Hand-over note: visit to a group of technical colleges

The colleges are refitting their automation rooms. They want a modular production training station: it feeds square bases from a stock, checks them and hands them on with a pick-and-place arm, driven by compressed air so that apprentices can watch and program each movement. They will take 60 sets a year.

The workpiece is theirs: aluminium, 60 x 60 x 30 mm, 0.25 kg, with a 28 mm bore, 21 mm deep, in its top. The arm is to be rated for 0.3 kg.

- At least eight bases to a filling, one delivered every 10 s or faster, and an empty stock visible across the room.
- No base may be delivered upside down.
- Good bases end up wholly beyond the worktop's rear edge, where a belt will be added later.
- A set stands in a bay 1,050 mm wide and 850 mm deep, worktop 850 to 950 mm high. Floors are up to 20 mm out. Apprentices lean on the worktop's edge with 500 N.
- There are stairs: nothing carried up may weigh over 40 kg.
- Supply is 230 V, 120 W a set, and air at 6 bar in 6 mm tube.
- They teach on one compact 24 V controller with 14 inputs and 10 outputs, clipped on 35 mm rail. Panel operators are the 22 mm kind.
- Any emergency stop halts the whole set, and a held base must not fall.
- The instructor needs at least three sensor faults to switch in, out of the apprentices' sight.

Their budget leaves us a works cost of about EUR 9,000 a set. We are a small workshop for teaching equipment: there is no money for moulds or dies, and two fitters do all the assembly. The first rooms open next term, so long-lead specials are out.

---

**What really loads it**

The payload is small: 0.3 kg is 3 N. Three other cases count. A pusher under a full stack of nine carries friction on two faces, (8 + 9) x 2.45 N x 0.4 = 17 N. A lift that comes down on an obstacle pushes with its full cylinder force. And an apprentice leans on the edge with 500 N.

**One frame or two**

The work needs six cylinders. With two end switches each, plus sensors for stock, vacuum and delivery, that is 15 inputs before the first button, and the controller has 14. One frame would also weigh about 70 kg. So the set becomes two stations, each with its own controller and panel: one feeds and checks, the other carries the arm. The feeder uses 13 inputs and the arm's station 14.

Each deck is 448 x 575 mm, and the stations stand at 450 mm pitch. The top lies at 894 mm. M10 foot studs move a station about 10 mm down and 25 mm up. A lone station of 35 kg tips sideways at about 343 N x 172 / 894 = 66 N at deck height. Two link plates, one on top and one behind, join the decks and at least double that, even if the joint gives like a hinge. But 2 x 66 = 132 N is still no more than a firm shove, so once the plates have lined them up, both stations must be screwed to the floor before use. For this a set needs sixteen 8 mm frame plugs and their screws, two for each foot; they aren't in the model yet. The colleges must confirm that their floors can take them, and whether the feet hold their studs against the pull is to be tested.

**Getting one base out of the stack**

A sloping queue of eight bases would be 480 mm long, nearly the whole deck. A vertical stack of nine is 270 mm high, so it wins. The magazine is a 66 mm square tube with a 2 mm wall and a window that shows the stock. An inductive switch in its foot lights a red beacon when it is empty.

A 16 mm bore cylinder gives 201 mm2 x 0.5 MPa = 100 N against the 17 N. Its pusher is 28 mm high, lower than a base, so it takes only the bottom one. At 103 mm long it still carries the stack at full stroke. Home, its nose stands 2 mm behind the shaft's wall, and the next base drops clear. Pusher and magazine foot are acetal, so a base that tips off the nose slides on.

**Bore up or bore down**

A 20 mm probe comes down over the nest on a 50 mm stroke. In a bore it goes 20 mm deep and reaches its end switch; on a closed face it stops 20 mm short. The wrong base still travels on, and on the arm's station a reject cylinder pushes it 38 mm. Its centre is then 10 mm past the edge of the floor, and it tips into a chute.

**Crossing from deck to deck**

A belt would need a motor, and the cost aim speaks against it. A flat cylinder with 200 mm stroke pushes the base 198 mm to the pick point instead. Its oval piston keeps the push plate from turning, without a guide. Its 245 N is far more than the job needs. The receiving plate has a flared mouth and a ramp 8 mm long that falls 2 mm, for a station that stands a little lower.

**Carrying it over the rear edge**

The pick point lies 102 mm in front of the rear edge. A 150 mm stroke puts the base's centre 48 mm behind the edge, so the whole base is 18 mm clear. A swinging arm turns the base as it carries it, so only a quarter or half turn would set it down square. A straight twin-rod slide, bought complete, keeps it square all the way.

Two 10 mm rods carry about 1 kg of lift, cups and base. With the load 194 mm out from the slide's body, they bend 10 N x 194^3 / (3 x 206,000 x 2 x 491) = 0.12 mm. A smaller twin-rod slide with 50 mm stroke does the lifting.

A single central suction cup would sit over the bore. Four 14 mm cups on a 40 mm square land on the rim round it, and at 60 kPa vacuum hold 4 x 154 mm2 x 0.06 = 37 N.

At 0.6 MPa a stalled lift pushes with 402 mm2 x 0.6 = 241 N, 318 mm behind the 40 x 80 mm column: 77 N m. Screws alone would have to hold that by friction. Two 4 mm dowels, 66 mm apart, locate the steel bracket at the column and two more at the slide. The one that is loaded most carries 77 N m / 66 mm + 241 N / 2 = 1,290 N, or 103 MPa in shear.

**Stopping, and faults on purpose**

A link joins the two safety relays, so either button opens both. Each relay drops a valve that shuts off and exhausts the cylinders' air. The vacuum valve lies ahead of it, so the base stays on the cups. Pressure returns slowly after Reset.

A locked box on each deck holds a board with four sensor lines, and a small four-way switch soldered on it breaks any of them. The key frees the lid, which then lifts off.

**Made without a mould**

At 60 sets and EUR 9,000, stock profile does most of the work. Stand, deck, beam and columns are 6063 extrusions, sawn, drilled and tapped; their slots take the place of most fixing holes. Flat parts are laser-cut, and the wiring plate is punched. Track, nest plate and the feet under beam and columns are milled from 6061 plate, which asks for pockets with round corners that a cutter can reach. Fault boxes and chute are printed in nylon powder, the mains covers in flame-retardant polycarbonate. Cylinders, slides, valves and electrical devices are catalogue items.

**Wires and hoses**

230 V runs in sheathed cable, but for the last 34 mm at the power supply, and in a closed box behind the wiring plate, where a breaker with a 30 mA trip sits. Apprentices could touch those 34 mm, so a closed cover goes over them and the supply's mains terminals. A screw holds it to the plate, so that it takes a tool to open, and its widest gap is 4 mm. Low-voltage wires on the plate run in slotted duct. Field leads end in keyed plugs at a hub under the deck, so a fitter can change a sensor without rewiring. Three tubes and two leads reach the head through a 21 mm conduit, bowed so that it follows the 150 mm stroke.

**Putting it together**

T-nuts go in while the slots are open. Stand, deck and wired plate follow. The mains cover is threaded on the supply's lead before the ferrules, and screwed to the plate once the ducts have their lids. The feeder is built on its beam at the bench and bolted down as one unit; its magazine tube is added afterwards. On the other station the column follows the nest plate, then come the transfer slide on its dowels, lift and cups. The stations are levelled, lined up by their link plates, and screwed to the floor last. Flow controls and stop bolts stay within reach for adjustment.

**Check against the brief**

- Payload 0.3 kg: met on holding force, 37 N against 3 N.
- Stock of eight: met, nine. Empty signal: a red beacon. From the left the magazine and the arm's column would hide a low one, so a stem lifts its lens to 400 mm over the deck, 22 mm above the magazine's top at 1,272 - 894 = 378 mm. Straight from the left the arm's 21 mm conduit still crosses the 28 mm lens and leaves 8.5 mm of it in sight; its place is to be tested in a room.
- 10 s a base: all strokes for a good base, one after another, take 5.3 s at 150 to 300 mm/s. Valve and vacuum delays are to be tested. Until the belt comes this pace is missed: each clearing stops the set, and 10 - 5.3 = 4.7 s are too few to open the guard, clear the nest, close it and reset.
- No base upside down: met in principle; the reject's tipping is to be tested. The chute has room for two, so after the second the controller must stop the set until it is emptied.
- Beyond the rear edge: met, by 18 mm. Until the belt comes, the nest there holds one base and is cleared by hand.
- Bay: met, about 920 x 755 mm with the arm out, mains leads and guard apart. The guard must fit in the 1,050 - 920 = 130 mm of width and 850 - 755 = 95 mm of depth that are left.
- Worktop height: met, 883 to 919 mm over the feet's travel. Floor: met, 36 mm of adjustment for 20.
- 500 N on the edge: met for tipping. It tips a lone station with at most 500 x 53 mm = 27 N m, against about 343 x 172 mm = 59 N m. The edge profile holds too: an M6 screw in it takes at most 500 x 40 / 10 = 2,000 N, against a proof load of 11,600 N in class 8.8. At the plastic corner caps it is missed. They are held only by their pegs, two of 25 x 4 mm, which 500 N at 20 mm bends with 500 x 20 / 133 mm3 = 75 MPa; moist PA6 yields at about 50 MPa. Metal corners, screwed to the edge, must replace them, and are to be tested.
- 40 kg: estimated at 35 kg a station without the guard, which must be carried up separately; to be weighed.
- 120 W: met; the 24 V loads come to about 0.95 A, or 23 W, a station. Air at 6 bar in 6 mm tube: met.
- Controller and operators: met, though the arm's station has no spare input.
- Emergency stop: met by the circuit. With its air gone the head may sink under its own weight, which is to be tested.
- Three faults: met, four on each station.
- EUR 9,000: not costed. Stock profile, catalogue slides and the pushed transfer serve it. Parts and hours must be priced before release.
- Two fitters for 60 sets a year, first rooms next term: not shown. The hours for a set must be worked out, and delivery times asked of the suppliers.

Two weak spots remain. The shift cylinder works in the open and at 0.6 MPa can pinch a finger with 295 N. So can the transfer's end plates, with 283 N, and the feed's pusher, with 121 N on its way out, when it drives a base against the track's far wall, and 104 N on its way home. The lift's 241 N can catch a hand that clears the delivery nest. A clear guard must enclose pusher, track and arm, with a door switch in the emergency stop circuit, and until it does, protection from all of these is missed. Its frame, its door and the way in for filling the magazine are to be worked out; the risk assessment must settle its openings, and until the belt comes each clearing stops the set. The model below doesn't have this guard, and the set can't be released without it. The arm bracket's web has an opening, and its twist under a stalled lift is to be tested.

design.py (build123d, millimetres) builds the pieces and their assembly, and ends with product, the parts list, where each made piece names the folder of its shop programs. Its other words: bodies: what moves as one, the first standing still; joins: how the copies of a body hold; joints: a tree, each at 0 in the pose drawn; lifts_off: kept on by its weight, or free to be pulled out; stops: copies that meet at the end of a range; cables: drawn only; order: each copy with the way it comes from, and how far; show: about six seconds of the product at work; beside: lies by the product; yearly: how many are made in a year; spec: the ratings, loads, sizes and flows of such a product; drives: what moves each axis; tools: tool points with their payload. Part 1 of 5:

FILE: design.py
"""Electro-pneumatic training stations: a base feeder, and beside it the pick-and-place arm that it serves."""

import math
from collections import defaultdict
from contextlib import contextmanager
from typing import NamedTuple

from build123d import *


RIGHT, LEFT, BACK, FRONT, UP, DOWN = (1, 0, 0), (-1, 0, 0), (0, 1, 0), (0, -1, 0), (0, 0, 1), (0, 0, -1)
O, SIDES = (0, 0, 0), (-1, 1)

# Metric screws: pitch, clearance hole, counterbore
PITCH = {3: 0.5, 4: 0.7, 5: 0.8, 6: 1, 8: 1.25, 10: 1.5}
CLEARANCE = {3: 3.4, 4: 4.5, 5: 5.5, 6: 6.6, 8: 9, 10: 10.5}
COUNTERBORE = {4: 8, 5: 10, 6: 11, 8: 15}
NOSE, NOSE_PITCH = 16, 1.5  # cylinder noses to ISO 6432, and conduit glands
NOSE_LENGTH, ROD_OUT, ROD_END, ROD_END_IN = 17, 38, 16, 12  # ISO 6432, bores 12 and 16; how far the rod's thread is screwed in
PORT = 5  # M5 air ports


class Slot(NamedTuple):
    opening: float
    lip: float
    width: float
    knee: float
    floor: float
    depth: float


FRAME_SLOT = Slot(8.2, 3, 20, 7, 9.6, 12.2)
DECK_SLOT = Slot(8.2, 3, 15, 6, 10, 9)
SMALL_SLOT = Slot(5.2, 1.8, 10.6, 2.9, 5.4, 6)

# Stand
STATION_PITCH = 450
PROFILE, PROFILE_R, PROFILE_CORE = 40, 3, 6.8
POST_X, POST_Y = 172, (82, 292)
POST_PLATE = 8
BASE_RAIL_Y, BASE_RAIL_Z = (-95, 475), 60
TOP_RAIL_Y, TOP_RAIL_Z = (-40, 420), 852
FOOT_Y = (-47, 427)
CROSS_RAIL_Z = 163
SLOT_BLOCK, SLOT_PLAY = 24, 0.3  # props the lips under the nuts of the feet
KEY_HOLE = 6.6  # lets the key through to a screw whose head lies in a slot
POST_Z = BASE_RAIL_Z + PROFILE / 2 + POST_PLATE
POST_LENGTH = TOP_RAIL_Z - BASE_RAIL_Z - PROFILE - 2 * POST_PLATE
CROSS_RAIL_LENGTH = 2 * POST_X - PROFILE - 2 * POST_PLATE

# Deck: slotted planks inside an edge profile
DECK_T, CELL, DECK_CORE = 22, 45, 5
PLANK_LENGTH, PLANK_FRONT = 368, -60
WIDE_CELLS, NARROW_CELLS = 4, 3
EDGE_W, CORNER_R = 40, 30
EDGE_VOID = (3, 28, 5, 9)  # across from, to; height from, to
EDGE_SCREW_X = 90
DECK_DEPTH = (2 * WIDE_CELLS + NARROW_CELLS) * CELL
DECK_UNDER = TOP_RAIL_Z + PROFILE / 2
DECK_TOP = DECK_UNDER + DECK_T
DECK_MID = DECK_UNDER + DECK_T / 2
SLOT_Y = [PLANK_FRONT + CELL * k for k in range(11)]
DECK_BOLT_Y = (SLOT_Y[1], SLOT_Y[10])
GROMMET_AT, GROMMET_HOLE = (128, 142), 28
LINK_PLATE, LINK_T, LINK_SCREW_X, LINK_TOP_Y = (160, 17), 4.76, (-72, -52, 52, 72), SLOT_Y[2]

# Button panel, holes to IEC 60947-5-1
PANEL_W, PANEL_H, PANEL_T, PANEL_R = 384, 85, 2.28, 8
PANEL_TOP = DECK_TOP - 1
PANEL_SCREW_X = (-175, 0, 175)
BUTTON_PITCH, BUTTON_Z, BUTTON_HOLE = 50, 845, 22.3
BUTTON_X = [BUTTON_PITCH * (k - 2.5) for k in range(6)]
LEGEND_T = 1.5

# Wiring board
BOARD_T, BOARD_W, BOARD_Z = 2.28, 2 * POST_X + PROFILE, (93, 812)
BOARD_Y = POST_Y[0] - PROFILE / 2 - BOARD_T
BOARD_SCREW_Z, BOARD_SLOT = (114, 458, 800), (6.6, 14)
OPENING, OPENING_R, OPENING_PITCH, OPENINGS = (16.5, 11.5), 2, (21, 16), (15, 43)
OPENING_Z = 110
COLLAR_H = 1.7  # drawn round each thread, on the back
DUCT_W, DUCT_H, DUCT_SLOT, DUCT_PITCH, DUCT_SLOT_FROM = 30, 60, 5, 12.5, 9
FRAME_W, FRAME_H = 330, 610
FRAME_Z = BOARD_Z[0] + FRAME_H / 2
RUN_Z = (BOARD_Z[0] + DUCT_W / 2, 288, 457, BOARD_Z[0] + FRAME_H - DUCT_W / 2)
RUN_SCREW_X, UPRIGHT_SCREW_Z, UPRIGHT_SCREW_IN = (-105, 105), (-265, 0, 265), 3
RAIL_H = 7.5  # top-hat rail 35 x 7.5 to EN 60715
RAIL_Z = {"network": 208, "supply": 364, "controller": 579}
INTERFACE_Z = 775
RELAY_Z = RAIL_Z["controller"]  # the safety relay's rail is back to back with the controller's
RAIL_LENGTH, TOP_DEVICE_RAIL, RAIL_SCREW_X = 262, 325, (-100, 100)
RAIL_Y = BOARD_Y - RAIL_H
WIRE_PITCH = 5.5
EARTH_STUD, LUG_T = (-32, 548), 0.8
BUSHES = [(OPENING_PITCH[0] * i, OPENING_Z + OPENING_PITCH[1] * j) for i, j in ((-3, 24), (-1, 24), (-2, 38))]
CORD_D, CORD_CLIP_Y, CORD_BELOW = 6.5, (140, 400), 10
BOND_D, RAIL_BOND_Y, DECK_BOND_Y = 4, 110, SLOT_Y[5]  # earth bonds of 4 mm2

# Mains box, behind the plate
MAINS_BOX, MAINS_WALL, MAINS_X, MAINS_Z = (90, 160, 57), 3, -95, RUN_Z[3]
MAINS_RAIL, MAINS_SCREW_X, MAINS_LID_SCREWS = 75, 25, (38.5, 55)
MAINS_GLAND_X, MAINS_GLAND_Y = (-26, 0, 26), 29
SUPPLY_GLAND, GLAND_HOLE = (105, 254), NOSE + 0.3

# Cover over the supply's mains terminals and the bare cores below them
COVER_SCREW, COVER_WALL, COVER_PLAY = (121, 334.5), 2.5, 0.4
COVER_BACK, COVER_Z, COVER_GAP = -70, (278, 344), 4  # its back stays clear of the supply's vents

# Deck ducts
DECK_DUCT_RIGHT, DECK_DUCT_FRONT, DECK_DUCT_SIDE = 197, 214, 360
DECK_DUCT_Y = SLOT_Y[3]
DECK_DUCT_SCREW_X, SIDE_DUCT_SCREW_X, SIDE_DUCT_SCREW_Y = (10, 150), 175, (SLOT_Y[5], SLOT_Y[10])
ARM_DUCT_X = 52

# Air unit
AIR_AT, AIR_BODY = (34, 738), 40
AIR_BRACKET_T, AIR_BRACKET_Y, AIR_BRACKET_H = 2.66, (16, 96), 52
AIR_SCREW_PITCH, AIR_POST_PITCH = 24, 28
TEE_Z = 638
MANIFOLD_Y, MANIFOLD_W, MANIFOLD_SCREWS, VALVE_PITCH = SLOT_Y[8], 96, 112, 18

# Fault box. Its lid hides the DIP switch from the trainees, and lifts off when its cam lock is open
BOX, BOX_AT, BOX_WALL, BOX_R = (150, 84), (75, -21), 2.5, 5
BOX_H, LID_H, BOX_STEP = 15, 14, 1.5
BOX_SCREWS = [(x, SLOT_Y[1] - BOX_AT[1]) for x in (-58, 58)]
LID_LIP, LID_PLAY = (1.5, 2.5), 0.3  # thickness, depth
KEY_AT, KEY_D, KEY_FLATS, LOCK_LENGTH = (12, 21), 12, 10.6, 20
CAM_T, CAM_REACH, CAM_SQUARE, CAM_TURN, KEEPER = 2, 16, 5, 90, (14, 6, 3)
PCB, PCB_T, PCB_AT, PCB_Z = (104, 38), 1.6, (17, -17), 6
PCB_SCREWS, PCB_HOLE = [(-47.5, -14.5), (-47.5, 14.5), (32, -14.5), (32, 14.5)], 2.5
PLUG_W, PLUG_H, HEADER_H, PLUG_PINS_IN = 37, 11.1, 7.2, 8  # screw plug and header of 3.5 mm pitch, ten ways

# Workpiece: a square base with a bore on top
BASE, BASE_H, BASE_R, BASE_EDGE, BASE_BORE = 60, 30, 6, 1, (28, 21)
STACK, TRACK_BASE_X = 9, -142  # the base on the track

# Feeder
FEED_X, TRACK_Z, MAGAZINE_Y = -77, 954, 276
FEED_STROKE, PROBE_STROKE, SHIFT_STROKE = 100, 50, 200
PUSHER_GAP, SHIFT_GAP = 3, 2  # from a base to the pusher and to the shift plate, when these are home
NEST_Y = MAGAZINE_Y + FEED_STROKE - PUSHER_GAP
CHANNEL = BASE + 2
BEAM_W, BEAM_H, BEAM_Y, BEAM_SLOT_X = 90, 30, (-50, 330), 22
BEAM_FOOT, BEAM_FOOT_Y, BEAM_FOOT_SCREW_X = (130, 30, TRACK_Z - BEAM_H - DECK_TOP), (SLOT_Y[2], SLOT_Y[6]), 55
TUBE, TUBE_WALL, TUBE_Z = 66, 2, (996, 1272)
WINDOW_W, WINDOW_Z, TUBE_HOLES = 22, (1027, 1252), (9.5, 1022, 3)
MAGAZINE_FOOT, MAGAZINE_SCREWS, SET_SCREW_X = (80, 84, 52), (35, 25), 27
PUSHER = (40, 103, 28)
FEED_AXIS, FEED_NOSE_Y, FEED_BODY = 18, 114, 164
FEED_BRACKET_T, FEED_BRACKET_W, FEED_BRACKET_FOOT, FEED_BRACKET_SCREW = 3.42, 68, 36, 25
SENSOR_Z = 15
TRACK_X, TRACK_Y, TRACK_FLOOR, TRACK_WALL = (-224, -26), (BEAM_Y[1], 412), 12, 7
TRACK_PILLARS = [(-170, SLOT_Y[10]), (-40, SLOT_Y[10]), (FEED_X, SLOT_Y[9])]
PILLAR_D, PILLAR_H = 25, TRACK_Z - TRACK_FLOOR - DECK_TOP
SHIFT_NOSE_X, SHIFT_Z, SHIFT_BODY, SHIFT_SCREW = -14, 975, (54, 24, 255), 20
SHIFT_BRACKET_T, SHIFT_BRACKET_Y, SHIFT_BRACKET_FOOT, SHIFT_BRACKET_SCREW = 4.76, (333, 403), 48, 32
SHIFT_PLATE, SHIFT_ROD = (50, 28, 12), 12
SHIFT_FACE = FEED_X + BASE / 2 + SHIFT_GAP
PROBE_COLUMN, PROBE_COLUMN_Y, PROBE_TOP = 20, 423, 1153
PROBE_NOSE_Z, PROBE_BODY, PROBE_TIP = 1058, 105, (20, 18)
PROBE_BRACKET_W, PROBE_BRACKET_T, PROBE_BRACKET_H, PROBE_BRACKET_SCREWS = 28, 7, 44, (18, 35)
COLUMN_FOOT_T, COLUMN_SEAT, SEAT_PLAY = 12, 2, 0.7
PROBE_FOOT, PROBE_FOOT_SCREW_X = ((-22, 22), (-44, 16)), 12
BEACON_AT = (127, SLOT_Y[6])


class Slide(NamedTuple):
    """A twin-rod air cylinder, sold as a unit; its inside. Pairs give the end at z = 0, then the far end."""

    width: float
    thick: float
    length: float
    pitch: float
    bore: float
    rod: float
    screw: int  # that holds a plate on a rod
    stroke: float
    spare: float  # travel that the stop bolts take off each end
    gap: float  # between body and plate
    ports_in: tuple  # how far the port lies from its end
    plate: tuple
    mounts: tuple
    through: bool

    @property
    def ports(self):
        return self.ports_in[0], self.length - self.ports_in[1]

    @property
    def room(self):
        return self.ports[0] + 3, self.ports[1] - 3

    @property
    def piston(self):
        return self.room[1] - self.room[0] - self.stroke - 2 * self.spare

    @property
    def middles(self):
        """Of the piston, at both ends of the stroke."""
        return [self.room[0] + self.spare + self.piston / 2 + k * self.stroke for k in (0, 1)]


ROD_SEAT, ROD_SCREW, ROD_THREAD, FIT = 2, 16, 14, 0.04
TRANSFER = Slide(60, 25, 239, 28, 20, 10, 5, 150, 2, 8, (25, 25), (58, 23, 12), (97, 115, 133), True)
LIFT = Slide(58, 20, 104, 25, 16, 8, 4, 50, 0, 2, (15, 12), (56, 19, 10), (32, 79), False)
TIE_SCREW_X, TRANSFER_GROOVE_IN = 23, 4.5
GROOVE, GROOVE_MOUTH, GROOVE_DEPTH, GROOVE_Y = 4.2, 3, 2.4, 7  # C-slots for round switches of 4 mm

# Arm
ARM_X, ARM_Z, ARM_Y, LIFT_Z = FEED_X + SHIFT_GAP - SHIFT_STROKE, 1154, 90, 1086
COLUMN_X, COLUMN_Y, COLUMN_TOP, COLUMN_CAP_T = -410, 205, 1249, 4.76
COLUMN_FOOT, COLUMN_FOOT_SCREW_X = ((-45, 45), (-50, 50)), 33
COLUMN_OUTLET_Z, COLUMN_OUTLET_D, COLUMN_CAP_SCREWS = 935, 14, (15, 35)
ARM_BRACKET_T, ARM_BRACKET_R, ARM_BRACKET_Z, ARM_BRACKET_SCREW_Z, ARM_BRACKET_SLOT = 6.35, 8, (1092, 1168), 1102, (36, 10)
DOWEL, DOWEL_LENGTH, DOWEL_IN, DOWEL_Y = 4, 12, 6, (-33, 33)  # they take the twist of a stalled lift
ADAPTER_Y = ARM_Y + TRANSFER.length + TRANSFER.gap + TRANSFER.plate[2]
ADAPTER_W, ADAPTER_Z, ADAPTER_CORNER = 50, (1108, 1192), 6
ADAPTER_T = NEST_Y - LIFT.thick / 2 - ADAPTER_Y
GLAND_PLATE_T, GLAND_AT, GLAND_SCREW_X = 3.42, (-46, 13), 12
CUP_PLATE, CUP_PLATE_T, CUP_PITCH = 56, 3.04, 40
CUP_PLATE_Z = LIFT_Z - LIFT.gap - LIFT.plate[2] - CUP_PLATE_T
CUP_Z = TRACK_Z + BASE_H + LIFT.stroke
EJECTOR_Z = 1030

# Nests, and the reject that throws a wrong base off the pick nest toward the front
NEST_X, NEST_PLATE_Y = (ARM_X - 60, TRACK_X[0] - 2), (332, 566)
NEST_PILLARS = [(ARM_X, SLOT_Y[10]), (ARM_X - 46, SLOT_Y[9]), (ARM_X - 46, SLOT_Y[10])]
NEST, NEST_LEAD_IN, RAMP = BASE + 4, 2, (8, 2)  # the ramp's length and fall, and the flare of the walls beside it
REJECT_BORE, REJECT_ROD, REJECT_STROKE, REJECT_BODY, REJECT_PAD = 12, 6, 40, (34, 22, 70), (18, 6)
REJECT_NOSE_Y, REJECT_EDGE_Y, REJECT_SCREWS = 414, 345, ((10, 22), (-10, 48))  # screws: across, and behind the nose
CHUTE_Y, CHUTE_TOP, CHUTE_ANGLE, CHUTE_WALL, CHUTE_RIM = (165, NEST_PLATE_Y[0] - 1), 52, 25, 3, 12
CHUTE_SCREWS = [(ARM_X - 42, y) for y in (SLOT_Y[6], SLOT_Y[8])]


# ---------------------------------------------------------------- features


class Bore(NamedTuple):
    """A hole from the point at, along way. tap, tapped: its thread and that thread's length; sunk: (d, depth) of a counterbore."""

    at: tuple
    way: tuple
    d: float
    depth: float
    through: bool = False
    tap: float = 0
    tapped: float = 0
    pitch: float = 0
    sunk: tuple = ()
    reamed: bool = False


def plain(d, at, way, depth):
    return Bore(at, way, d, depth, True)


def clear(m, at, way, depth, sunk=0):
    return Bore(at, way, CLEARANCE[m], depth, True, sunk=(COUNTERBORE[m], sunk) if sunk else ())


def tapped(m, at, way, length, through=False, pitch=0, depth=0):
    pitch = pitch or PITCH[m]
    return Bore(at, way, round(m - pitch + 0.01, 1), depth or (length if through else length + 3 * pitch), through, m, length, pitch)


def dowel_hole(at, way):
    return Bore(at, way, DOWEL, DOWEL_IN + 1, reamed=True)


def along(point, way, distance):
    return tuple(p + w * distance for p, w in zip(point, way))


def against(way):
    return tuple(-w for w in way)


def span(size, middle=0):
    return middle - size / 2, middle + size / 2


def block(x, y, z, mode=Mode.ADD, r=0, about=Axis.Z):
    """A box between the given limits, with the edges along one axis rounded."""
    box = Solid.make_box(*(abs(b - a) for a, b in (x, y, z)), Plane((min(x), min(y), min(z))))
    add(box.fillet(r, box.edges().filter_by(about)) if r else box, mode=mode)


def pin(d, at, way, length, mode=Mode.ADD):
    add(Solid.make_cylinder(d / 2, length, Plane(at, z_dir=way)), mode=mode)


def pins(d, points, way, length, mode=Mode.SUBTRACT):
    add([Solid.make_cylinder(d / 2, length, Plane(p, z_dir=way)) for p in points], mode=mode)


def hexagon(flats, at, way, length, mode=Mode.ADD):
    with BuildSketch(Plane(at, z_dir=way), mode=Mode.PRIVATE) as s:
        RegularPolygon(flats / 2, 6, major_radius=False)
    extrude(Plane(at, z_dir=way) * s.sketch_local, length, dir=way, mode=mode)


def polygon(corners):
    """A face in XY through corners (x, y) or (x, y, radius)."""
    face = Face(Wire.make_polygon([c[:2] for c in corners]))
    for x, y, r in (c for c in corners if len(c) > 2 and c[2]):
        face = face.fillet_2d(r, [face.vertices().sort_by_distance((x, y, 0))[0]])
    return face if face.normal_at().Z > 0 else -face


def oblong(x, y, r=0):
    return [(x[0], y[0], r), (x[1], y[0], r), (x[1], y[1], r), (x[0], y[1], r)]


def mirrored(half):
    return [*half, *((-x, *rest) for x, *rest in reversed(half))]


def prism(corners, plane, length, mode=Mode.ADD):
    extrude(plane * polygon(corners), length, dir=plane.z_dir, mode=mode)


def turned(profile, at=(0, 0, 0), way=UP, mode=Mode.ADD):
    """A profile of (radius, height) corners, revolved."""
    add(Plane(at, z_dir=way) * Solid.revolve(Plane.XZ * polygon(profile), 360, Axis.Z), mode=mode)


def ring(inner, outer, z, at=O, way=UP, mode=Mode.SUBTRACT):
    turned([c[:2] for c in oblong((inner, outer), z)], at, way, mode)


def drill(bores):
    for b in bores:
        for d, depth in [(b.d, b.depth), (b.tap, b.tapped), *([b.sunk] if b.sunk else [])]:
            if d:
                pin(d, b.at, b.way, depth, Mode.SUBTRACT)


def bent(path, t, r, y):
    """Sheet of thickness t on the left of a path of (x, z) corners with right angles, inside radius r, between two y."""
    ways = [Vector(b[0] - a[0], b[1] - a[1]).normalized() for a, b in zip(path, path[1:])]
    lefts = [Vector(-w.Y, w.X) * t for w in ways]
    near, far = [path[0]], [tuple(Vector(path[0]) + lefts[0])[:2]]
    for k, corner in enumerate(path[1:-1]):
        turns_left = ways[k].cross(ways[k + 1]).Z > 0
        near.append((*corner, r + t if turns_left else r))
        far.append((*tuple(Vector(corner) + lefts[k] + lefts[k + 1])[:2], r if turns_left else r + t))
    ends = [path[-1], tuple(Vector(path[-1]) + lefts[-1])[:2]]
    prism(near + ends + far[::-1], Plane.XZ.offset(-y[1]), y[1] - y[0])


def t_slots(slot, places):
    """Cuts T-slots from the sketch at (x, y, turn); unturned, a slot opens toward +y."""
    half = [(slot.opening / 2, 0), (slot.opening / 2, -slot.lip), (slot.width / 2, -slot.lip), (slot.width / 2, -slot.knee), (slot.floor / 2, -slot.depth)]
    add([Location((x, y, 0), turn) * polygon(mirrored(half)) for x, y, turn in places], mode=Mode.SUBTRACT)


def switch_slots(places, z):
    """Cuts C-slots between two heights at (x, y, turn); unturned, a slot opens toward +x."""
    slot = Solid.make_cylinder(GROOVE / 2, z[1] - z[0], Plane((-GROOVE_DEPTH, 0, 0))) + Solid.make_box(GROOVE, GROOVE_MOUTH, z[1] - z[0], Plane((-GROOVE_DEPTH, -GROOVE_MOUTH / 2, 0)))
    add([Location((x, y, z[0]), turn) * slot for x, y, turn in places], mode=Mode.SUBTRACT)


def all_round(size):
    return [(0, size / 2, 0), (-size / 2, 0, 90), (0, -size / 2, 180), (size / 2, 0, 270)]


def extruded(section, length, bores=()):
    with BuildPart() as p:
        extrude(section, length, dir=UP)
        drill(bores)
    return p.part


def flat(corners, t, bores=()):
    return extruded(polygon(corners), t, bores)


# ---------------------------------------------------------------- stand and deck


def frame_section():
    with BuildSketch() as s:
        RectangleRounded(PROFILE, PROFILE, PROFILE_R)
        t_slots(FRAME_SLOT, all_round(PROFILE))
        Circle(PROFILE_CORE / 2, mode=Mode.SUBTRACT)
        with GridLocations(PROFILE - 10, PROFILE - 10, 2, 2):
            Circle(3, mode=Mode.SUBTRACT)
    return s.sketch


def across(d, z):
    return plain(d, (0, PROFILE / 2, z), FRONT, PROFILE)


def end_threads(length, m=8, depth=24, x=0):
    return [tapped(m, (x, 0, 0), UP, depth), tapped(m, (x, 0, length), DOWN, depth)]


BASE_RAIL_HOLES = [across(KEY_HOLE, y - BASE_RAIL_Y[0]) for y in POST_Y] + [across(CLEARANCE[10], y - BASE_RAIL_Y[0]) for y in FOOT_Y]
TOP_RAIL_HOLES = [clear(6, (0, -PROFILE / 2, y - TOP_RAIL_Y[0]), BACK, PROFILE, FRAME_SLOT.depth * (y in DECK_BOLT_Y)) for y in POST_Y + DECK_BOLT_Y]
FRONT_POST_HOLES = end_threads(POST_LENGTH)
REAR_POST_HOLES = FRONT_POST_HOLES + [across(KEY_HOLE, CROSS_RAIL_Z - POST_Z)]
CROSS_RAIL_HOLES = end_threads(CROSS_RAIL_LENGTH)


def make_base_rail():
    return extruded(frame_section(), BASE_RAIL_Y[1] - BASE_RAIL_Y[0], BASE_RAIL_HOLES)


def make_top_rail():
    return extruded(frame_section(), TOP_RAIL_Y[1] - TOP_RAIL_Y[0], TOP_RAIL_HOLES)


def make_front_post():
    return extruded(frame_section(), POST_LENGTH, FRONT_POST_HOLES)


def make_rear_post():
    return extruded(frame_section(), POST_LENGTH, REAR_POST_HOLES)


def make_cross_rail():
    return extruded(frame_section(), CROSS_RAIL_LENGTH, CROSS_RAIL_HOLES)


SLOT_BLOCK_SECTION = mirrored([(FRAME_SLOT.width / 2 - SLOT_PLAY, -FRAME_SLOT.lip - SLOT_PLAY), (FRAME_SLOT.width / 2 - SLOT_PLAY, -FRAME_SLOT.knee), (FRAME_SLOT.floor / 2 - SLOT_PLAY, -FRAME_SLOT.depth)])
SLOT_BLOCK_HOLES = [clear(10, (0, -FRAME_SLOT.lip - SLOT_PLAY, SLOT_BLOCK / 2), FRONT, FRAME_SLOT.depth - FRAME_SLOT.lip - SLOT_PLAY)]


def make_slot_block():
    return flat(SLOT_BLOCK_SECTION, SLOT_BLOCK, SLOT_BLOCK_HOLES)


def plank_section(cells):
    with BuildSketch() as s:
        add(polygon(oblong((0, cells * CELL), span(DECK_T), 1)))
        t_slots(DECK_SLOT, [(CELL * k, side * DECK_T / 2, 90 - 90 * side) for k in range(1, cells) for side in SIDES])
        with Locations([(CELL * (k + 0.5), 0) for k in range(cells)]):
            Circle(DECK_CORE / 2, mode=Mode.SUBTRACT)
            with GridLocations(0, 14, 1, 2):
                RectangleRounded(26, 4, 1, mode=Mode.SUBTRACT)
    return s.sketch


PLANK_THREADS = [b for k in (0.5, 2.5) for b in end_threads(PLANK_LENGTH, 6, 18, CELL * k)]
WIDE_PLANK_HOLES = PLANK_THREADS + [tapped(6, (0, 0, PLANK_LENGTH / 2 + side * EDGE_SCREW_X), RIGHT, 15.5, depth=18) for side in SIDES]
CABLE_HOLE = plain(GROMMET_HOLE, (GROMMET_AT[1] - SLOT_Y[WIDE_CELLS], DECK_T / 2, PLANK_LENGTH / 2 + GROMMET_AT[0]), FRONT, DECK_T)


def make_wide_plank():
    return extruded(plank_section(WIDE_CELLS), PLANK_LENGTH, WIDE_PLANK_HOLES)


def make_narrow_plank():
    return extruded(plank_section(NARROW_CELLS), PLANK_LENGTH, PLANK_THREADS + [CABLE_HOLE])


def edge_section():
    with BuildSketch() as s:
        add(polygon(oblong((0, EDGE_W), span(DECK_T), 1)))
        t_slots(DECK_SLOT, [(EDGE_W, 0, 270)])
        add([polygon(oblong(EDGE_VOID[:2], (side * EDGE_VOID[2], side * EDGE_VOID[3]), 1)) for side in SIDES], mode=Mode.SUBTRACT)
    return s.sketch


def edge_holes(heights):
    return [clear(6, (EDGE_W, 0, z), LEFT, EDGE_W, DECK_SLOT.depth) for z in heights]


SIDE_SCREW_Z = [CELL * (2 * k + 0.5) for k in range(6)]
SIDE_EDGE_HOLES = edge_holes(SIDE_SCREW_Z)
END_EDGE_HOLES = edge_holes([PLANK_LENGTH / 2 + side * EDGE_SCREW_X for side in SIDES])


def make_side_edge():
    return extruded(edge_section(), DECK_DEPTH, SIDE_EDGE_HOLES)


def make_end_edge():
    return extruded(edge_section(), PLANK_LENGTH, END_EDGE_HOLES)


LINK_OUTLINE = oblong(span(LINK_PLATE[0]), span(LINK_PLATE[1]), 4)
LINK_HOLES = [clear(6, (x, 0, 0), UP, LINK_T) for x in LINK_SCREW_X]


def make_link_plate():
    return flat(LINK_OUTLINE, LINK_T, LINK_HOLES)


PANEL_OUTLINE = oblong(span(PANEL_W), (-PANEL_H, 0), PANEL_R)
PANEL_HOLES = [clear(6, (x, DECK_MID - PANEL_TOP, 0), UP, PANEL_T) for x in PANEL_SCREW_X] + [plain(BUTTON_HOLE, (x, BUTTON_Z - PANEL_TOP, 0), UP, PANEL_T) for x in BUTTON_X]


def make_button_panel():
    return flat(PANEL_OUTLINE, PANEL_T, PANEL_HOLES)


AIR_BRACKET_OUTLINE = oblong(AIR_BRACKET_Y, span(AIR_BRACKET_H), 4)
AIR_BRACKET_HOLES = [clear(m, (y, z, 0), UP, AIR_BRACKET_T) for side in SIDES for m, y, z in ((4, AIR_AT[0] + side * AIR_SCREW_PITCH / 2, 12), (6, POST_Y[0], side * AIR_POST_PITCH / 2))]


def make_air_bracket():
    return flat(AIR_BRACKET_OUTLINE, AIR_BRACKET_T, AIR_BRACKET_HOLES)


# ---------------------------------------------------------------- wiring board

UPRIGHT_X = (FRAME_W - DUCT_W) / 2
DUCT_SCREWS = [(x, z) for z in RUN_Z for x in RUN_SCREW_X] + [(side * (UPRIGHT_X - UPRIGHT_SCREW_IN), FRAME_Z + z) for side in SIDES for z in UPRIGHT_SCREW_Z]
RAIL_SCREWS = [(x, z) for z in (*RAIL_Z.values(), INTERFACE_Z) for x in RAIL_SCREW_X if z != RELAY_Z]
RELAY_SCREWS = [(x, RELAY_Z) for x in RAIL_SCREW_X]
MAINS_SCREWS = [(MAINS_X + side * MAINS_SCREW_X, MAINS_Z) for side in SIDES]
BOARD_THREADS = [tapped(4, (x, z, BOARD_T), DOWN, BOARD_T + COLLAR_H, True) for x, z in DUCT_SCREWS + RAIL_SCREWS + MAINS_SCREWS + [COVER_SCREW]]
BOARD_HOLES = [clear(4, (x, z, 0), UP, BOARD_T) for x, z in RELAY_SCREWS + [EARTH_STUD]] + [plain(GLAND_HOLE, (*SUPPLY_GLAND, 0), UP, BOARD_T)]
BOARD_SLOTS = [(side * POST_X, z) for side in SIDES for z in BOARD_SCREW_Z]


def board_openings():
    """The grid of openings. Behind the ducts and round each screw the sheet stays whole"""
    grid = [(OPENING_PITCH[0] * (i - (OPENINGS[0] - 1) / 2), OPENING_Z + OPENING_PITCH[1] * j) for j in range(OPENINGS[1]) for i in range(OPENINGS[0])]
    seen = [(x, z) for x, z in grid if z > FRAME_Z + FRAME_H / 2 or abs(x) < FRAME_W / 2 - DUCT_W and all(abs(z - run) > DUCT_W / 2 - 2 for run in RUN_Z)]
    return [(x, z) for x, z in seen if all(abs(x - b.at[0]) > (OPENING[0] + b.d) / 2 + 4 or abs(z - b.at[1]) > (OPENING[1] + b.d) / 2 + 4 for b in BOARD_THREADS + BOARD_HOLES)]


def make_perforated_plate():
    opening, slot = polygon(oblong(span(OPENING[0]), span(OPENING[1]), OPENING_R)), SlotOverall(BOARD_SLOT[1], BOARD_SLOT[0], 90)
    holes = [Pos(x, z) * opening for x, z in board_openings()] + [Pos(x, z) * slot for x, z in BOARD_SLOTS]
    holes += [Pos(*b.at[:2]) * Circle((b.tap or b.d) / 2) for b in BOARD_THREADS + BOARD_HOLES]
    m = BOARD_THREADS[0].tap
    collar = washer(m, m + BOARD_T, COLLAR_H)
    with BuildPart() as p:
        extrude(polygon(oblong(span(BOARD_W), BOARD_Z)).cut(*holes), BOARD_T, dir=UP, clean=False)
        add([Pos(*b.at[:2], -COLLAR_H) * collar for b in BOARD_THREADS], clean=False)
    return p.part


DUCT_SECTION = mirrored([(15, 0), (15, 51), (12.8, 52.5), (12.8, 54.5), (13.4, 54.5), (13.4, 56), (12.6, 58.5), (11.3, 58.5), (11.3, 51.6), (13.5, 50.1), (13.5, 2)])
LID_SECTION = mirrored([(15, DUCT_H), (15, 52.6), (13.6, 52.6), (12.9, 53.8), (12.9, 54.5), (13.5, 54.5), (13.5, 58.5)])


class Run(NamedTuple):
    """A length of duct about its middle. Mitred ends are short on the +x side."""

    length: float
    mitres: tuple
    screws: list
    gap: float = 0  # broken out of the long wall at the far end, for a lead


UPRIGHT_RUN = Run(FRAME_H, (-1, 1), [(UPRIGHT_SCREW_IN, z) for z in UPRIGHT_SCREW_Z])
END_RUN = Run(FRAME_W, (-1, 1), [(0, x) for x in RUN_SCREW_X])
CROSS_RUN = Run(FRAME_W - 2 * DUCT_W, (), END_RUN.screws)
FRONT_RUN_X, SIDE_RUN_X, SIDE_RUN_Y = DECK_DUCT_RIGHT - DECK_DUCT_FRONT / 2, DECK_DUCT_RIGHT - DUCT_W / 2, DECK_DUCT_Y + (DECK_DUCT_SIDE - DUCT_W) / 2
FRONT_RUN = Run(DECK_DUCT_FRONT, (1,), [(0, x - FRONT_RUN_X) for x in DECK_DUCT_SCREW_X], 13)
SIDE_RUN = Run(DECK_DUCT_SIDE, (-1,), [(SIDE_RUN_X - SIDE_DUCT_SCREW_X, y - SIDE_RUN_Y) for y in SIDE_DUCT_SCREW_Y])


def cut_run(section, run):
    prism(section, Plane.XY.offset(-run.length / 2), run.length)
    for end in run.mitres:
        corner = [(-DUCT_W / 2, end * run.length / 2), (DUCT_W / 2, end * run.length / 2), (DUCT_W / 2, end * (run.length / 2 - DUCT_W))]
        prism(corner, Plane.XZ, -DUCT_H, Mode.SUBTRACT)


def lid(run):
    with BuildPart() as p:
        cut_run(LID_SECTION, run)
    return p.part


def make_upright_lid():
    return lid(UPRIGHT_RUN)


def make_end_lid():
    return lid(END_RUN)


def make_cross_lid():
    return lid(CROSS_RUN)


def make_front_lid():
    return lid(FRONT_RUN)


def make_side_lid():
    return lid(SIDE_RUN)


def make_supply_cover():
    """It shares the supply's origin. An arm runs back past the supply to a foot on the plate."""
    (w, h, d), middle = SUPPLY, RAIL_Z["supply"]
    side, front = w / 2 + COVER_PLAY, -d - COVER_PLAY
    bottom, top = (z - middle for z in COVER_Z)
    x, z = COVER_SCREW[0] - SUPPLY_X, COVER_SCREW[1] - middle
    with BuildPart() as p:
        block(span(2 * (side + COVER_WALL)), (front - COVER_WALL, COVER_BACK + COVER_WALL), (bottom, top))
        block(span(2 * side), (front, COVER_BACK), (bottom + COVER_WALL, top), Mode.SUBTRACT)
        block(span(2 * side), (COVER_BACK, COVER_BACK + COVER_WALL), (-h / 2 - COVER_GAP, top), Mode.SUBTRACT)
        block((side, side + COVER_WALL), (COVER_BACK, RAIL_H), span(19, z))
        block((side, x + 7), (RAIL_H - COVER_WALL, RAIL_H), span(19, z))
        pin(CORD_D + 1.5, (ways(4)[1], -SUPPLY_ENTRY, bottom), UP, COVER_WALL, Mode.SUBTRACT)
        pin(CLEARANCE[4], (x, 0, z), BACK, RAIL_H, Mode.SUBTRACT)
    return p.part


# ---------------------------------------------------------------- fault box


BOX_INSIDE = [size - 2 * BOX_STEP - 2 * BOX_WALL for size in BOX]
KEEPER_Z = BOX_H + LID_H - LOCK_LENGTH


def make_fault_box():
    w, d = (size - 2 * BOX_STEP for size in BOX)
    with BuildPart() as p:
        block(span(w), span(d), (0, BOX_H), r=BOX_R - BOX_STEP)
        block(*map(span, BOX_INSIDE), (BOX_WALL, BOX_H), Mode.SUBTRACT, 1)
        posts = [(PCB_AT[0] + x, PCB_AT[1] + y, 0) for x, y in PCB_SCREWS]
        pins(7, posts, UP, PCB_Z, Mode.ADD)
        pins(1.7, posts, UP, PCB_Z)
        # The lock's cam turns in under this keeper
        block(span(KEEPER[0], KEY_AT[0]), (BOX_INSIDE[1] / 2 - KEEPER[1], d / 2), (KEEPER_Z, KEEPER_Z + KEEPER[2]))
        pins(CLEARANCE[4], [(x, y, 0) for x, y in BOX_SCREWS], UP, BOX_WALL)
        block((w / 2 - BOX_WALL, w / 2), span(PLUG_W + 1, PCB_AT[1]), (PCB_Z, BOX_H), Mode.SUBTRACT)
    return p.part


def make_fault_lid():
    lip = [size - 2 * LID_PLAY for size in BOX_INSIDE]
    with BuildPart() as p:
        block(span(BOX[0]), span(BOX[1]), (0, LID_H), r=BOX_R)
        chamfer(p.faces().sort_by(Axis.Z)[-1].edges(), 1)
        block(*map(span, lip), (-LID_LIP[1], 0), r=2)
        block(*(span(size - 2 * LID_LIP[0]) for size in lip), (-LID_LIP[1], LID_H - BOX_WALL), Mode.SUBTRACT, 1)
        block((lip[0] / 2 - LID_LIP[0] - 1, BOX[0] / 2), span(PLUG_W + 1, PCB_AT[1]), (-LID_LIP[1], PCB_Z + PCB_T + PLUG_H + 0.8 - BOX_H), Mode.SUBTRACT)
        with BuildSketch(Plane.XY.offset(LID_H)), Locations(KEY_AT):
            Circle(KEY_D / 2 + 0.2)
            Rectangle(KEY_FLATS + 0.4, 2 * KEY_D, mode=Mode.INTERSECT)
        extrude(amount=-BOX_WALL, mode=Mode.SUBTRACT)
    return p.part


def make_fault_board():
    return flat(oblong(span(PCB[0]), span(PCB[1])), PCB_T, [plain(PCB_HOLE, (x, y, 0), UP, PCB_T) for x, y in PCB_SCREWS])


# ---------------------------------------------------------------- feeder


def beam_section():
    wing = [(31.5, 12.5), (42.5, 12.5), (42.5, -12.5), (31.5, -12.5), (31.5, -8), (38.5, -4), (38.5, 4), (31.5, 8)]
    middle = mirrored([(3, 4), (5.5, 12.5), (12.5, 12.5), (12.5, 7), (9, 3), (9, -3), (12.5, -7), (12.5, -12.5), (5.5, -12.5), (3, -4)])
    with BuildSketch() as s:
        RectangleRounded(BEAM_W, BEAM_H, 2)
        t_slots(DECK_SLOT, [(x * BEAM_SLOT_X, side * BEAM_H / 2, 90 - 90 * side) for x in SIDES for side in SIDES])
        add([polygon(middle), polygon(wing), polygon([(-x, y) for x, y in wing])], mode=Mode.SUBTRACT)
        with GridLocations(2 * BEAM_SLOT_X, 0, 2, 1):
            Circle(4, mode=Mode.SUBTRACT)
    return s.sketch


MAGAZINE_SCREW_AT = [(i * MAGAZINE_SCREWS[0], j * MAGAZINE_SCREWS[1]) for i in SIDES for j in SIDES]
BEAM_HOLES = [clear(4, (x, BEAM_H / 2, MAGAZINE_Y + y - BEAM_Y[0]), FRONT, BEAM_H) for x, y in MAGAZINE_SCREW_AT]


def make_feed_beam():
    return extruded(beam_section(), BEAM_Y[1] - BEAM_Y[0], BEAM_HOLES)


CLAMP_BAR_OUTLINE = oblong(span(BEAM_W - 2), span(16), 3)  # carries the magazine's screws across the beam's hollows
CLAMP_BAR_HOLES = [clear(4, (side * MAGAZINE_SCREWS[0], 0, 0), UP, LINK_T) for side in SIDES]


def make_clamp_bar():
    return flat(CLAMP_BAR_OUTLINE, LINK_T, CLAMP_BAR_HOLES)


BEAM_FOOT_OUTLINE = oblong(span(BEAM_FOOT[0]), span(BEAM_FOOT[1]), 2)
BEAM_FOOT_GRIP = 22
BEAM_FOOT_HOLES = [clear(6, (side * x, 0, z), way, BEAM_FOOT[2], BEAM_FOOT[2] - BEAM_FOOT_GRIP) for side in SIDES for x, z, way in ((BEAM_FOOT_SCREW_X, BEAM_FOOT[2], DOWN), (BEAM_SLOT_X, 0, UP))]


def make_beam_foot():
    return flat(BEAM_FOOT_OUTLINE, BEAM_FOOT[2], BEAM_FOOT_HOLES)


TUBE_R = 3
TUBE_BORES = [plain(TUBE_HOLES[2], (side * TUBE_HOLES[0], -TUBE / 2, TUBE_HOLES[1] - TUBE_Z[0]), BACK, TUBE_WALL) for side in SIDES]


def tube_section():
    with BuildSketch() as s:
        RectangleRounded(TUBE, TUBE, TUBE_R)
        RectangleRounded(TUBE - 2 * TUBE_WALL, TUBE - 2 * TUBE_WALL, TUBE_R - TUBE_WALL, mode=Mode.SUBTRACT)
    return s.sketch


def make_magazine_tube():
    with BuildPart() as p:
        extrude(tube_section(), TUBE_Z[1] - TUBE_Z[0])
        with BuildSketch(Plane.XZ), Locations((0, sum(WINDOW_Z) / 2 - TUBE_Z[0])):
            SlotOverall(WINDOW_Z[1] - WINDOW_Z[0], WINDOW_W, 90)
        extrude(amount=TUBE, mode=Mode.SUBTRACT)
        drill(TUBE_BORES)
    return p.part


FOOT_OUTLINE = oblong(span(MAGAZINE_FOOT[0]), span(MAGAZINE_FOOT[1]), 1)
TUBE_SEAT, TUBE_SEAT_Z = oblong(span(TUBE + SEAT_PLAY), (-TUBE / 2 - SEAT_PLAY, TUBE / 2), TUBE_R), TUBE_Z[0] - TRACK_Z
SHAFT = oblong(span(CHANNEL), span(CHANNEL), 6)
INLET, OUTLET = (PUSHER[0] + 2, PUSHER[2] + 2), (CHANNEL, BASE_H + 1.5)
SET_SCREW_Z = (TUBE_SEAT_Z + MAGAZINE_FOOT[2]) / 2
MAGAZINE_FOOT_HOLES = [tapped(4, (x, y, 0), UP, 12) for x, y in MAGAZINE_SCREW_AT]
MAGAZINE_FOOT_SIDE_HOLES = [tapped(4, (side * SET_SCREW_X, -MAGAZINE_FOOT[1] / 2, SET_SCREW_Z), BACK, (MAGAZINE_FOOT[1] - TUBE) / 2 - SEAT_PLAY, True) for side in SIDES]
MAGAZINE_FOOT_SIDE_HOLES += [tapped(8, (-MAGAZINE_FOOT[0] / 2, 0, SENSOR_Z), RIGHT, (MAGAZINE_FOOT[0] - CHANNEL) / 2, True, 1)]


def make_magazine_foot():
    """Of acetal, so that a base which tips off the pusher's nose slides on down the shaft."""
    with BuildPart() as p:
        prism(FOOT_OUTLINE, Plane.XY, MAGAZINE_FOOT[2])
        prism(SHAFT, Plane.XY, MAGAZINE_FOOT[2], Mode.SUBTRACT)
        prism(TUBE_SEAT, Plane.XY.offset(TUBE_SEAT_Z), MAGAZINE_FOOT[2], Mode.SUBTRACT)
        for (w, h), side in zip((INLET, OUTLET), SIDES):
            block(span(w), (0, side * MAGAZINE_FOOT[1]), (0, h), Mode.SUBTRACT)
        drill(MAGAZINE_FOOT_HOLES + MAGAZINE_FOOT_SIDE_HOLES)
    return p.part


PUSHER_PLAY = 0.2
PUSHER_OUTLINE = oblong(span(PUSHER[0]), (0, PUSHER[1]), 2)
PUSHER_HOLES = [tapped(6, (0, 0, FEED_AXIS - PUSHER_PLAY), BACK, ROD_END_IN + 3)]


def make_pusher():
    return flat(PUSHER_OUTLINE, PUSHER[2], PUSHER_HOLES)


FEED_BRACKET_PATH = [(-FEED_BRACKET_FOOT, 0), (0, 0), (0, FEED_AXIS + 15)]
FEED_BRACKET_R, FEED_BRACKET_SHOULDER = 3.5, (18, 12)
FEED_BRACKET_HOLES = [clear(4, (-FEED_BRACKET_SCREW, side * BEAM_SLOT_X, 0), UP, FEED_BRACKET_T) for side in SIDES] + [plain(NOSE + 0.5, (0, 0, FEED_AXIS), LEFT, FEED_BRACKET_T)]


def make_feed_bracket():
    top, half = FEED_BRACKET_PATH[-1][1], FEED_BRACKET_W / 2
    with BuildPart() as p:
        bent(FEED_BRACKET_PATH, FEED_BRACKET_T, FEED_BRACKET_R, span(FEED_BRACKET_W))
        for side in SIDES:
            prism([(side * half, top), (side * (half - FEED_BRACKET_SHOULDER[0]), top), (side * half, top - FEED_BRACKET_SHOULDER[1])], Plane.YZ, -FEED_BRACKET_T, Mode.SUBTRACT)
        drill(FEED_BRACKET_HOLES)
    return p.part


def pillar_holes(points, x):
    return [clear(6, (px - x, py - NEST_Y, TRACK_WALL), DOWN, TRACK_WALL + TRACK_FLOOR, TRACK_WALL + TRACK_FLOOR - PILLAR_GRIP) for px, py in points]


PILLAR_GRIP = 5
TRACK_OUTLINE = oblong([x - FEED_X for x in TRACK_X], [y - NEST_Y for y in TRACK_Y], 2)
TRACK_HOLES = pillar_holes(TRACK_PILLARS, FEED_X)
GATE = CHANNEL + 2


def make_track():
    with BuildPart() as p:
        prism(TRACK_OUTLINE, Plane.XY.offset(-TRACK_FLOOR), TRACK_FLOOR + TRACK_WALL)
        block([x - FEED_X for x in TRACK_X], span(CHANNEL), (0, TRACK_WALL), Mode.SUBTRACT)
        block(span(GATE), (TRACK_Y[0] - NEST_Y, 0), (0, TRACK_WALL), Mode.SUBTRACT)
        drill(TRACK_HOLES)
    return p.part


NEST_LEFT, NEST_RIGHT = (x - ARM_X for x in NEST_X)
NEST_FRONT, NEST_REAR = (y - NEST_Y for y in NEST_PLATE_Y)
REJECT_NOTCH = mirrored([(NEST / 2, NEST_FRONT, 2), (NEST / 2, REJECT_EDGE_Y - NEST_Y, 7)])
NEST_OUTLINE = [(NEST_LEFT, NEST_FRONT, 4), *REJECT_NOTCH[::-1], (NEST_RIGHT, NEST_FRONT, 4), (NEST_RIGHT, NEST_REAR, 4), (NEST_LEFT, NEST_REAR, 4)]
PICK_NEST = oblong((-NEST / 2, NEST_RIGHT + 20), span(CHANNEL), 6)
REJECT_GATE = oblong(span(NEST), (NEST_FRONT - 10, 0), 6)
DELIVERY_NEST = oblong(span(NEST), span(NEST, TRANSFER.stroke), 6)
RAMP_TOP = NEST_RIGHT - RAMP[0]
MOUTH = [(RAMP_TOP + k * RAMP[0], side * (CHANNEL / 2 + (k + 1) * RAMP[1]), 6) for k, side in ((-3, -1), (2, -1), (2, 1), (-3, 1))]
NEST_HOLES = pillar_holes(NEST_PILLARS, ARM_X) + [tapped(8, (0, TRANSFER.stroke, 0), DOWN, TRACK_FLOOR, True, 1)]
NEST_HOLES += [tapped(4, (-x, REJECT_NOSE_Y + y - NEST_Y, TRACK_WALL), DOWN, 10) for x, y in REJECT_SCREWS]


def make_nest_plate():
    with BuildPart() as p:
        prism(NEST_OUTLINE, Plane.XY.offset(-TRACK_FLOOR), TRACK_FLOOR + TRACK_WALL)
        prism(DELIVERY_NEST, Plane.XY, TRACK_WALL, Mode.SUBTRACT)
        chamfer(p.faces().sort_by(Axis.Z)[-1].inner_wires()[0].edges(), NEST_LEAD_IN)
        for pocket in (PICK_NEST, REJECT_GATE, MOUTH):
            prism(pocket, Plane.XY, TRACK_WALL, Mode.SUBTRACT)
        # A base climbs this ramp if the other station stands lower
        prism([(RAMP_TOP, 0), (NEST_RIGHT, -RAMP[1]), (NEST_RIGHT, TRACK_WALL), (RAMP_TOP, TRACK_WALL)], Plane.XZ.offset(-NEST_REAR), NEST_REAR - NEST_FRONT, Mode.SUBTRACT)
        drill(NEST_HOLES)
    return p.part


def make_reject_chute():
    """It stands on z = 0. Wrong bases slide down it and gather at its front wall."""
    (front, rear), wall = CHUTE_Y, CHUTE_WALL
    knee = rear - (CHUTE_TOP - wall) / math.tan(math.radians(CHUTE_ANGLE))
    with BuildPart() as p:
        prism([(front, 0), (rear, 0), (rear, CHUTE_TOP + CHUTE_RIM, 3), (knee, wall + CHUTE_RIM, 30), (front, wall + CHUTE_RIM, 1)], Plane.YZ.offset(-NEST / 2 - wall), NEST + 2 * wall)
        prism([(front + wall, wall), (knee, wall, 40), (rear, CHUTE_TOP), (rear, 2 * CHUTE_TOP), (front + wall, 2 * CHUTE_TOP)], Plane.YZ.offset(-NEST / 2), NEST, Mode.SUBTRACT)
        prism([(knee + wall, 0), (rear, 0), (rear, CHUTE_TOP - 1.5 * wall)], Plane.YZ.offset(-NEST / 2), NEST, Mode.SUBTRACT)
        for x, y in CHUTE_SCREWS:
            prism([(-NEST / 2 - wall, y - 7), (-NEST / 2 - wall, y + 7), (x - ARM_X - 7, y + 7, 5), (x - ARM_X - 7, y - 7, 5)], Plane.XY, wall)
        drill([clear(4, (x - ARM_X, y, 0), UP, wall) for x, y in CHUTE_SCREWS])
    return p.part


def chamfered(d, length, edge=0.5):
    """The outside of a round piece as (radius, height), from the bottom up."""
    return [(d / 2 - edge, 0), (d / 2, edge), (d / 2, length - edge), (d / 2 - edge, length)]


def make_pillar():
    with BuildPart() as p:
        turned([(0, 0), *chamfered(PILLAR_D, PILLAR_H), (0, PILLAR_H)])
        pin(CLEARANCE[6], (0, 0, 0), UP, PILLAR_H, Mode.SUBTRACT)
    return p.part


SHIFT_BRACKET_PATH = [(0, SHIFT_Z - DECK_TOP + SHIFT_BODY[1] / 2 + 2), (0, 0), (SHIFT_BRACKET_FOOT, 0)]
SHIFT_BRACKET_HOLES = [clear(6, (SHIFT_BRACKET_SCREW, y - NEST_Y, 0), UP, SHIFT_BRACKET_T) for y in SLOT_Y[9:11]]
SHIFT_BRACKET_HOLES += [plain(d, (0, y, SHIFT_Z - DECK_TOP), RIGHT, SHIFT_BRACKET_T) for d, y in ((CLEARANCE[5], -SHIFT_SCREW), (SHIFT_ROD + 2, 0), (CLEARANCE[5], SHIFT_SCREW))]


def make_shift_bracket():
    with BuildPart() as p:
        bent(SHIFT_BRACKET_PATH, SHIFT_BRACKET_T, SHIFT_BRACKET_T, [y - NEST_Y for y in SHIFT_BRACKET_Y])
        drill(SHIFT_BRACKET_HOLES)
    return p.part


SHIFT_PLATE_OUTLINE = oblong(span(SHIFT_PLATE[0]), span(SHIFT_PLATE[1]), 3)
SHIFT_PLATE_HOLES = [clear(6, (0, 0, SHIFT_PLATE[2]), DOWN, SHIFT_PLATE[2], 6.5), Bore((0, 0, 0), UP, CLEARANCE[6], 1, sunk=(SHIFT_ROD + 0.1, 1))]


def make_shift_plate():
    return flat(SHIFT_PLATE_OUTLINE, SHIFT_PLATE[2], SHIFT_PLATE_HOLES)


COLUMN_Z = DECK_TOP + COLUMN_FOOT_T - COLUMN_SEAT
PROBE_COLUMN_HOLES = [tapped(5, (0, 0, 0), UP, 16)]
SMALL_CORE, SMALL_R = 4.2, 2


def probe_section():
    with BuildSketch() as s:
        RectangleRounded(PROBE_COLUMN, PROBE_COLUMN, SMALL_R)
        t_slots(SMALL_SLOT, all_round(PROBE_COLUMN))
        Circle(SMALL_CORE / 2, mode=Mode.SUBTRACT)
    return s.sketch


def make_probe_column():
    return extruded(probe_section(), PROBE_TOP - COLUMN_Z, PROBE_COLUMN_HOLES)


def column_foot(size, seat, bores):
    with BuildPart() as p:
        prism(oblong(*size, FOOT_R), Plane.XY, COLUMN_FOOT_T)
        prism(seat, Plane.XY.offset(COLUMN_FOOT_T), -COLUMN_SEAT, Mode.SUBTRACT)
        drill(bores)
    return p.part


FOOT_R, FOOT_SUNK = 4, 5.5
PROBE_SEAT = oblong(span(PROBE_COLUMN + SEAT_PLAY), span(PROBE_COLUMN + SEAT_PLAY), SMALL_R + 0.1)

PROBE_FOOT_HOLES = [clear(5, (0, 0, 0), UP, COLUMN_FOOT_T, FOOT_SUNK)] + [clear(6, (side * PROBE_FOOT_SCREW_X, SLOT_Y[10] - PROBE_COLUMN_Y, COLUMN_FOOT_T), DOWN, COLUMN_FOOT_T) for side in SIDES]


def make_probe_foot():
    return column_foot(PROBE_FOOT, PROBE_SEAT, PROBE_FOOT_HOLES)


PROBE_REACH = PROBE_COLUMN_Y - PROBE_COLUMN / 2 - NEST_Y
PROBE_BRACKET_OUTLINE = [(0, 0, 1), (0, -PROBE_BRACKET_H, 1), (PROBE_BRACKET_T, -PROBE_BRACKET_H, 1), (PROBE_BRACKET_T, -PROBE_BRACKET_T, 6), (PROBE_REACH + 15, -PROBE_BRACKET_T, 1), (PROBE_REACH + 15, 0, 1)]
PROBE_BRACKET_HOLES = [clear(4, (0, -y, PROBE_BRACKET_W / 2), RIGHT, PROBE_BRACKET_T) for y in PROBE_BRACKET_SCREWS] + [plain(NOSE + 0.5, (PROBE_REACH, 0, PROBE_BRACKET_W / 2), FRONT, PROBE_BRACKET_T)]


def make_probe_bracket():
    return flat(PROBE_BRACKET_OUTLINE, PROBE_BRACKET_W, PROBE_BRACKET_HOLES)


PROBE_TIP_HOLES = [tapped(6, (0, 0, PROBE_TIP[1]), DOWN, ROD_END_IN + 1.5, depth=ROD_END_IN + 3)]


def make_probe_tip():
    with BuildPart() as p:
        turned([(0, 0), *chamfered(*PROBE_TIP, 1), (0, PROBE_TIP[1])])
        drill(PROBE_TIP_HOLES)
    return p.part


# ---------------------------------------------------------------- column and arm

COLUMN_CORES = (-PROFILE / 2, PROFILE / 2)
COLUMN_CORNERS = [(i * COLUMN_CAP_SCREWS[0], j * COLUMN_CAP_SCREWS[1]) for i in SIDES for j in SIDES]
COLUMN_HOLES = [tapped(8, (0, y, 0), UP, 22) for y in COLUMN_CORES] + [tapped(4, (x, y, COLUMN_TOP - COLUMN_Z), DOWN, 9) for x, y in COLUMN_CORNERS]
COLUMN_HOLES += [plain(COLUMN_OUTLET_D, (-PROFILE / 2, 0, COLUMN_OUTLET_Z - COLUMN_Z), RIGHT, 3)] + [dowel_hole((PROFILE / 2, y, ARM_BRACKET_SCREW_Z - COLUMN_Z), LEFT) for y in DOWEL_Y]


def column_section():
    h = PROFILE / 2
    with BuildSketch() as s:
        RectangleRounded(PROFILE, 2 * PROFILE, PROFILE_R)
        t_slots(FRAME_SLOT, [(0, PROFILE, 0), (0, -PROFILE, 180)] + [(side * h, y, 180 + 90 * side) for side in SIDES for y in COLUMN_CORES])
        add(polygon(mirrored([(4, 13), (11, 7.5), (17, 7.5), (17, -7.5), (11, -7.5), (4, -13)])), mode=Mode.SUBTRACT)
        with GridLocations(0, PROFILE, 1, 2):
            Circle(PROFILE_CORE / 2, mode=Mode.SUBTRACT)
    return s.sketch


def make_column():
    return extruded(column_section(), COLUMN_TOP - COLUMN_Z, COLUMN_HOLES)


COLUMN_CAP_OUTLINE = oblong(span(PROFILE), span(2 * PROFILE), PROFILE_R)
COLUMN_CAP_HOLES = [clear(4, (x, y, COLUMN_CAP_T), DOWN, COLUMN_CAP_T) for x, y in COLUMN_CORNERS]
COLUMN_CAP_THREAD = tapped(NOSE, (0, 0, COLUMN_CAP_T), DOWN, COLUMN_CAP_T, True, NOSE_PITCH)


def make_column_cap():
    return flat(COLUMN_CAP_OUTLINE, COLUMN_CAP_T, COLUMN_CAP_HOLES + [COLUMN_CAP_THREAD])


COLUMN_FOOT_SCREWS = [(side * COLUMN_FOOT_SCREW_X, y - COLUMN_Y) for side in SIDES for y in SLOT_Y[5:7]]
COLUMN_FOOT_SEAT = oblong(span(PROFILE + SEAT_PLAY), span(2 * PROFILE + SEAT_PLAY), PROFILE_R)
COLUMN_FOOT_HOLES = [clear(8, (0, y, 0), UP, COLUMN_FOOT_T, FOOT_SUNK) for y in COLUMN_CORES] + [clear(6, (x, y, COLUMN_FOOT_T), DOWN, COLUMN_FOOT_T) for x, y in COLUMN_FOOT_SCREWS]


def make_column_foot():
    return column_foot(COLUMN_FOOT, COLUMN_FOOT_SEAT, COLUMN_FOOT_HOLES)


ARM_REACH = ARM_X - TRANSFER.thick / 2 - COLUMN_X - PROFILE / 2
ARM_WEB_Z = -TRANSFER.width / 2 - ARM_BRACKET_T
ARM_BRACKET_PATH = [(ARM_BRACKET_T, ARM_BRACKET_Z[0] - ARM_Z), (ARM_BRACKET_T, ARM_WEB_Z), (ARM_REACH, ARM_WEB_Z), (ARM_REACH, ARM_BRACKET_Z[1] - ARM_Z)]
ARM_BRACKET_HOLES = [clear(6, (0, y, ARM_BRACKET_SCREW_Z - ARM_Z), RIGHT, ARM_BRACKET_T) for y in COLUMN_CORES] + [clear(4, (ARM_REACH, ARM_Y + z - COLUMN_Y, 0), LEFT, ARM_BRACKET_T) for z in TRANSFER.mounts]
ARM_BRACKET_HOLES += [plain(DOWEL + 0.1, (x, y, z), way, ARM_BRACKET_T) for y in DOWEL_Y for x, z, way in ((0, ARM_BRACKET_SCREW_Z - ARM_Z, RIGHT), (ARM_REACH, 0, LEFT))]


def make_arm_bracket():
    with BuildPart() as p:
        bent(ARM_BRACKET_PATH, ARM_BRACKET_T, ARM_BRACKET_R, span(2 * PROFILE))
        with BuildSketch(Plane.XY.offset(ARM_WEB_Z)), Locations((ARM_REACH / 2, 0)):
            SlotOverall(*ARM_BRACKET_SLOT, 90)
        extrude(amount=ARM_BRACKET_T, mode=Mode.SUBTRACT)
        drill(ARM_BRACKET_HOLES)
    return p.part


ADAPTER_GRIP = 7
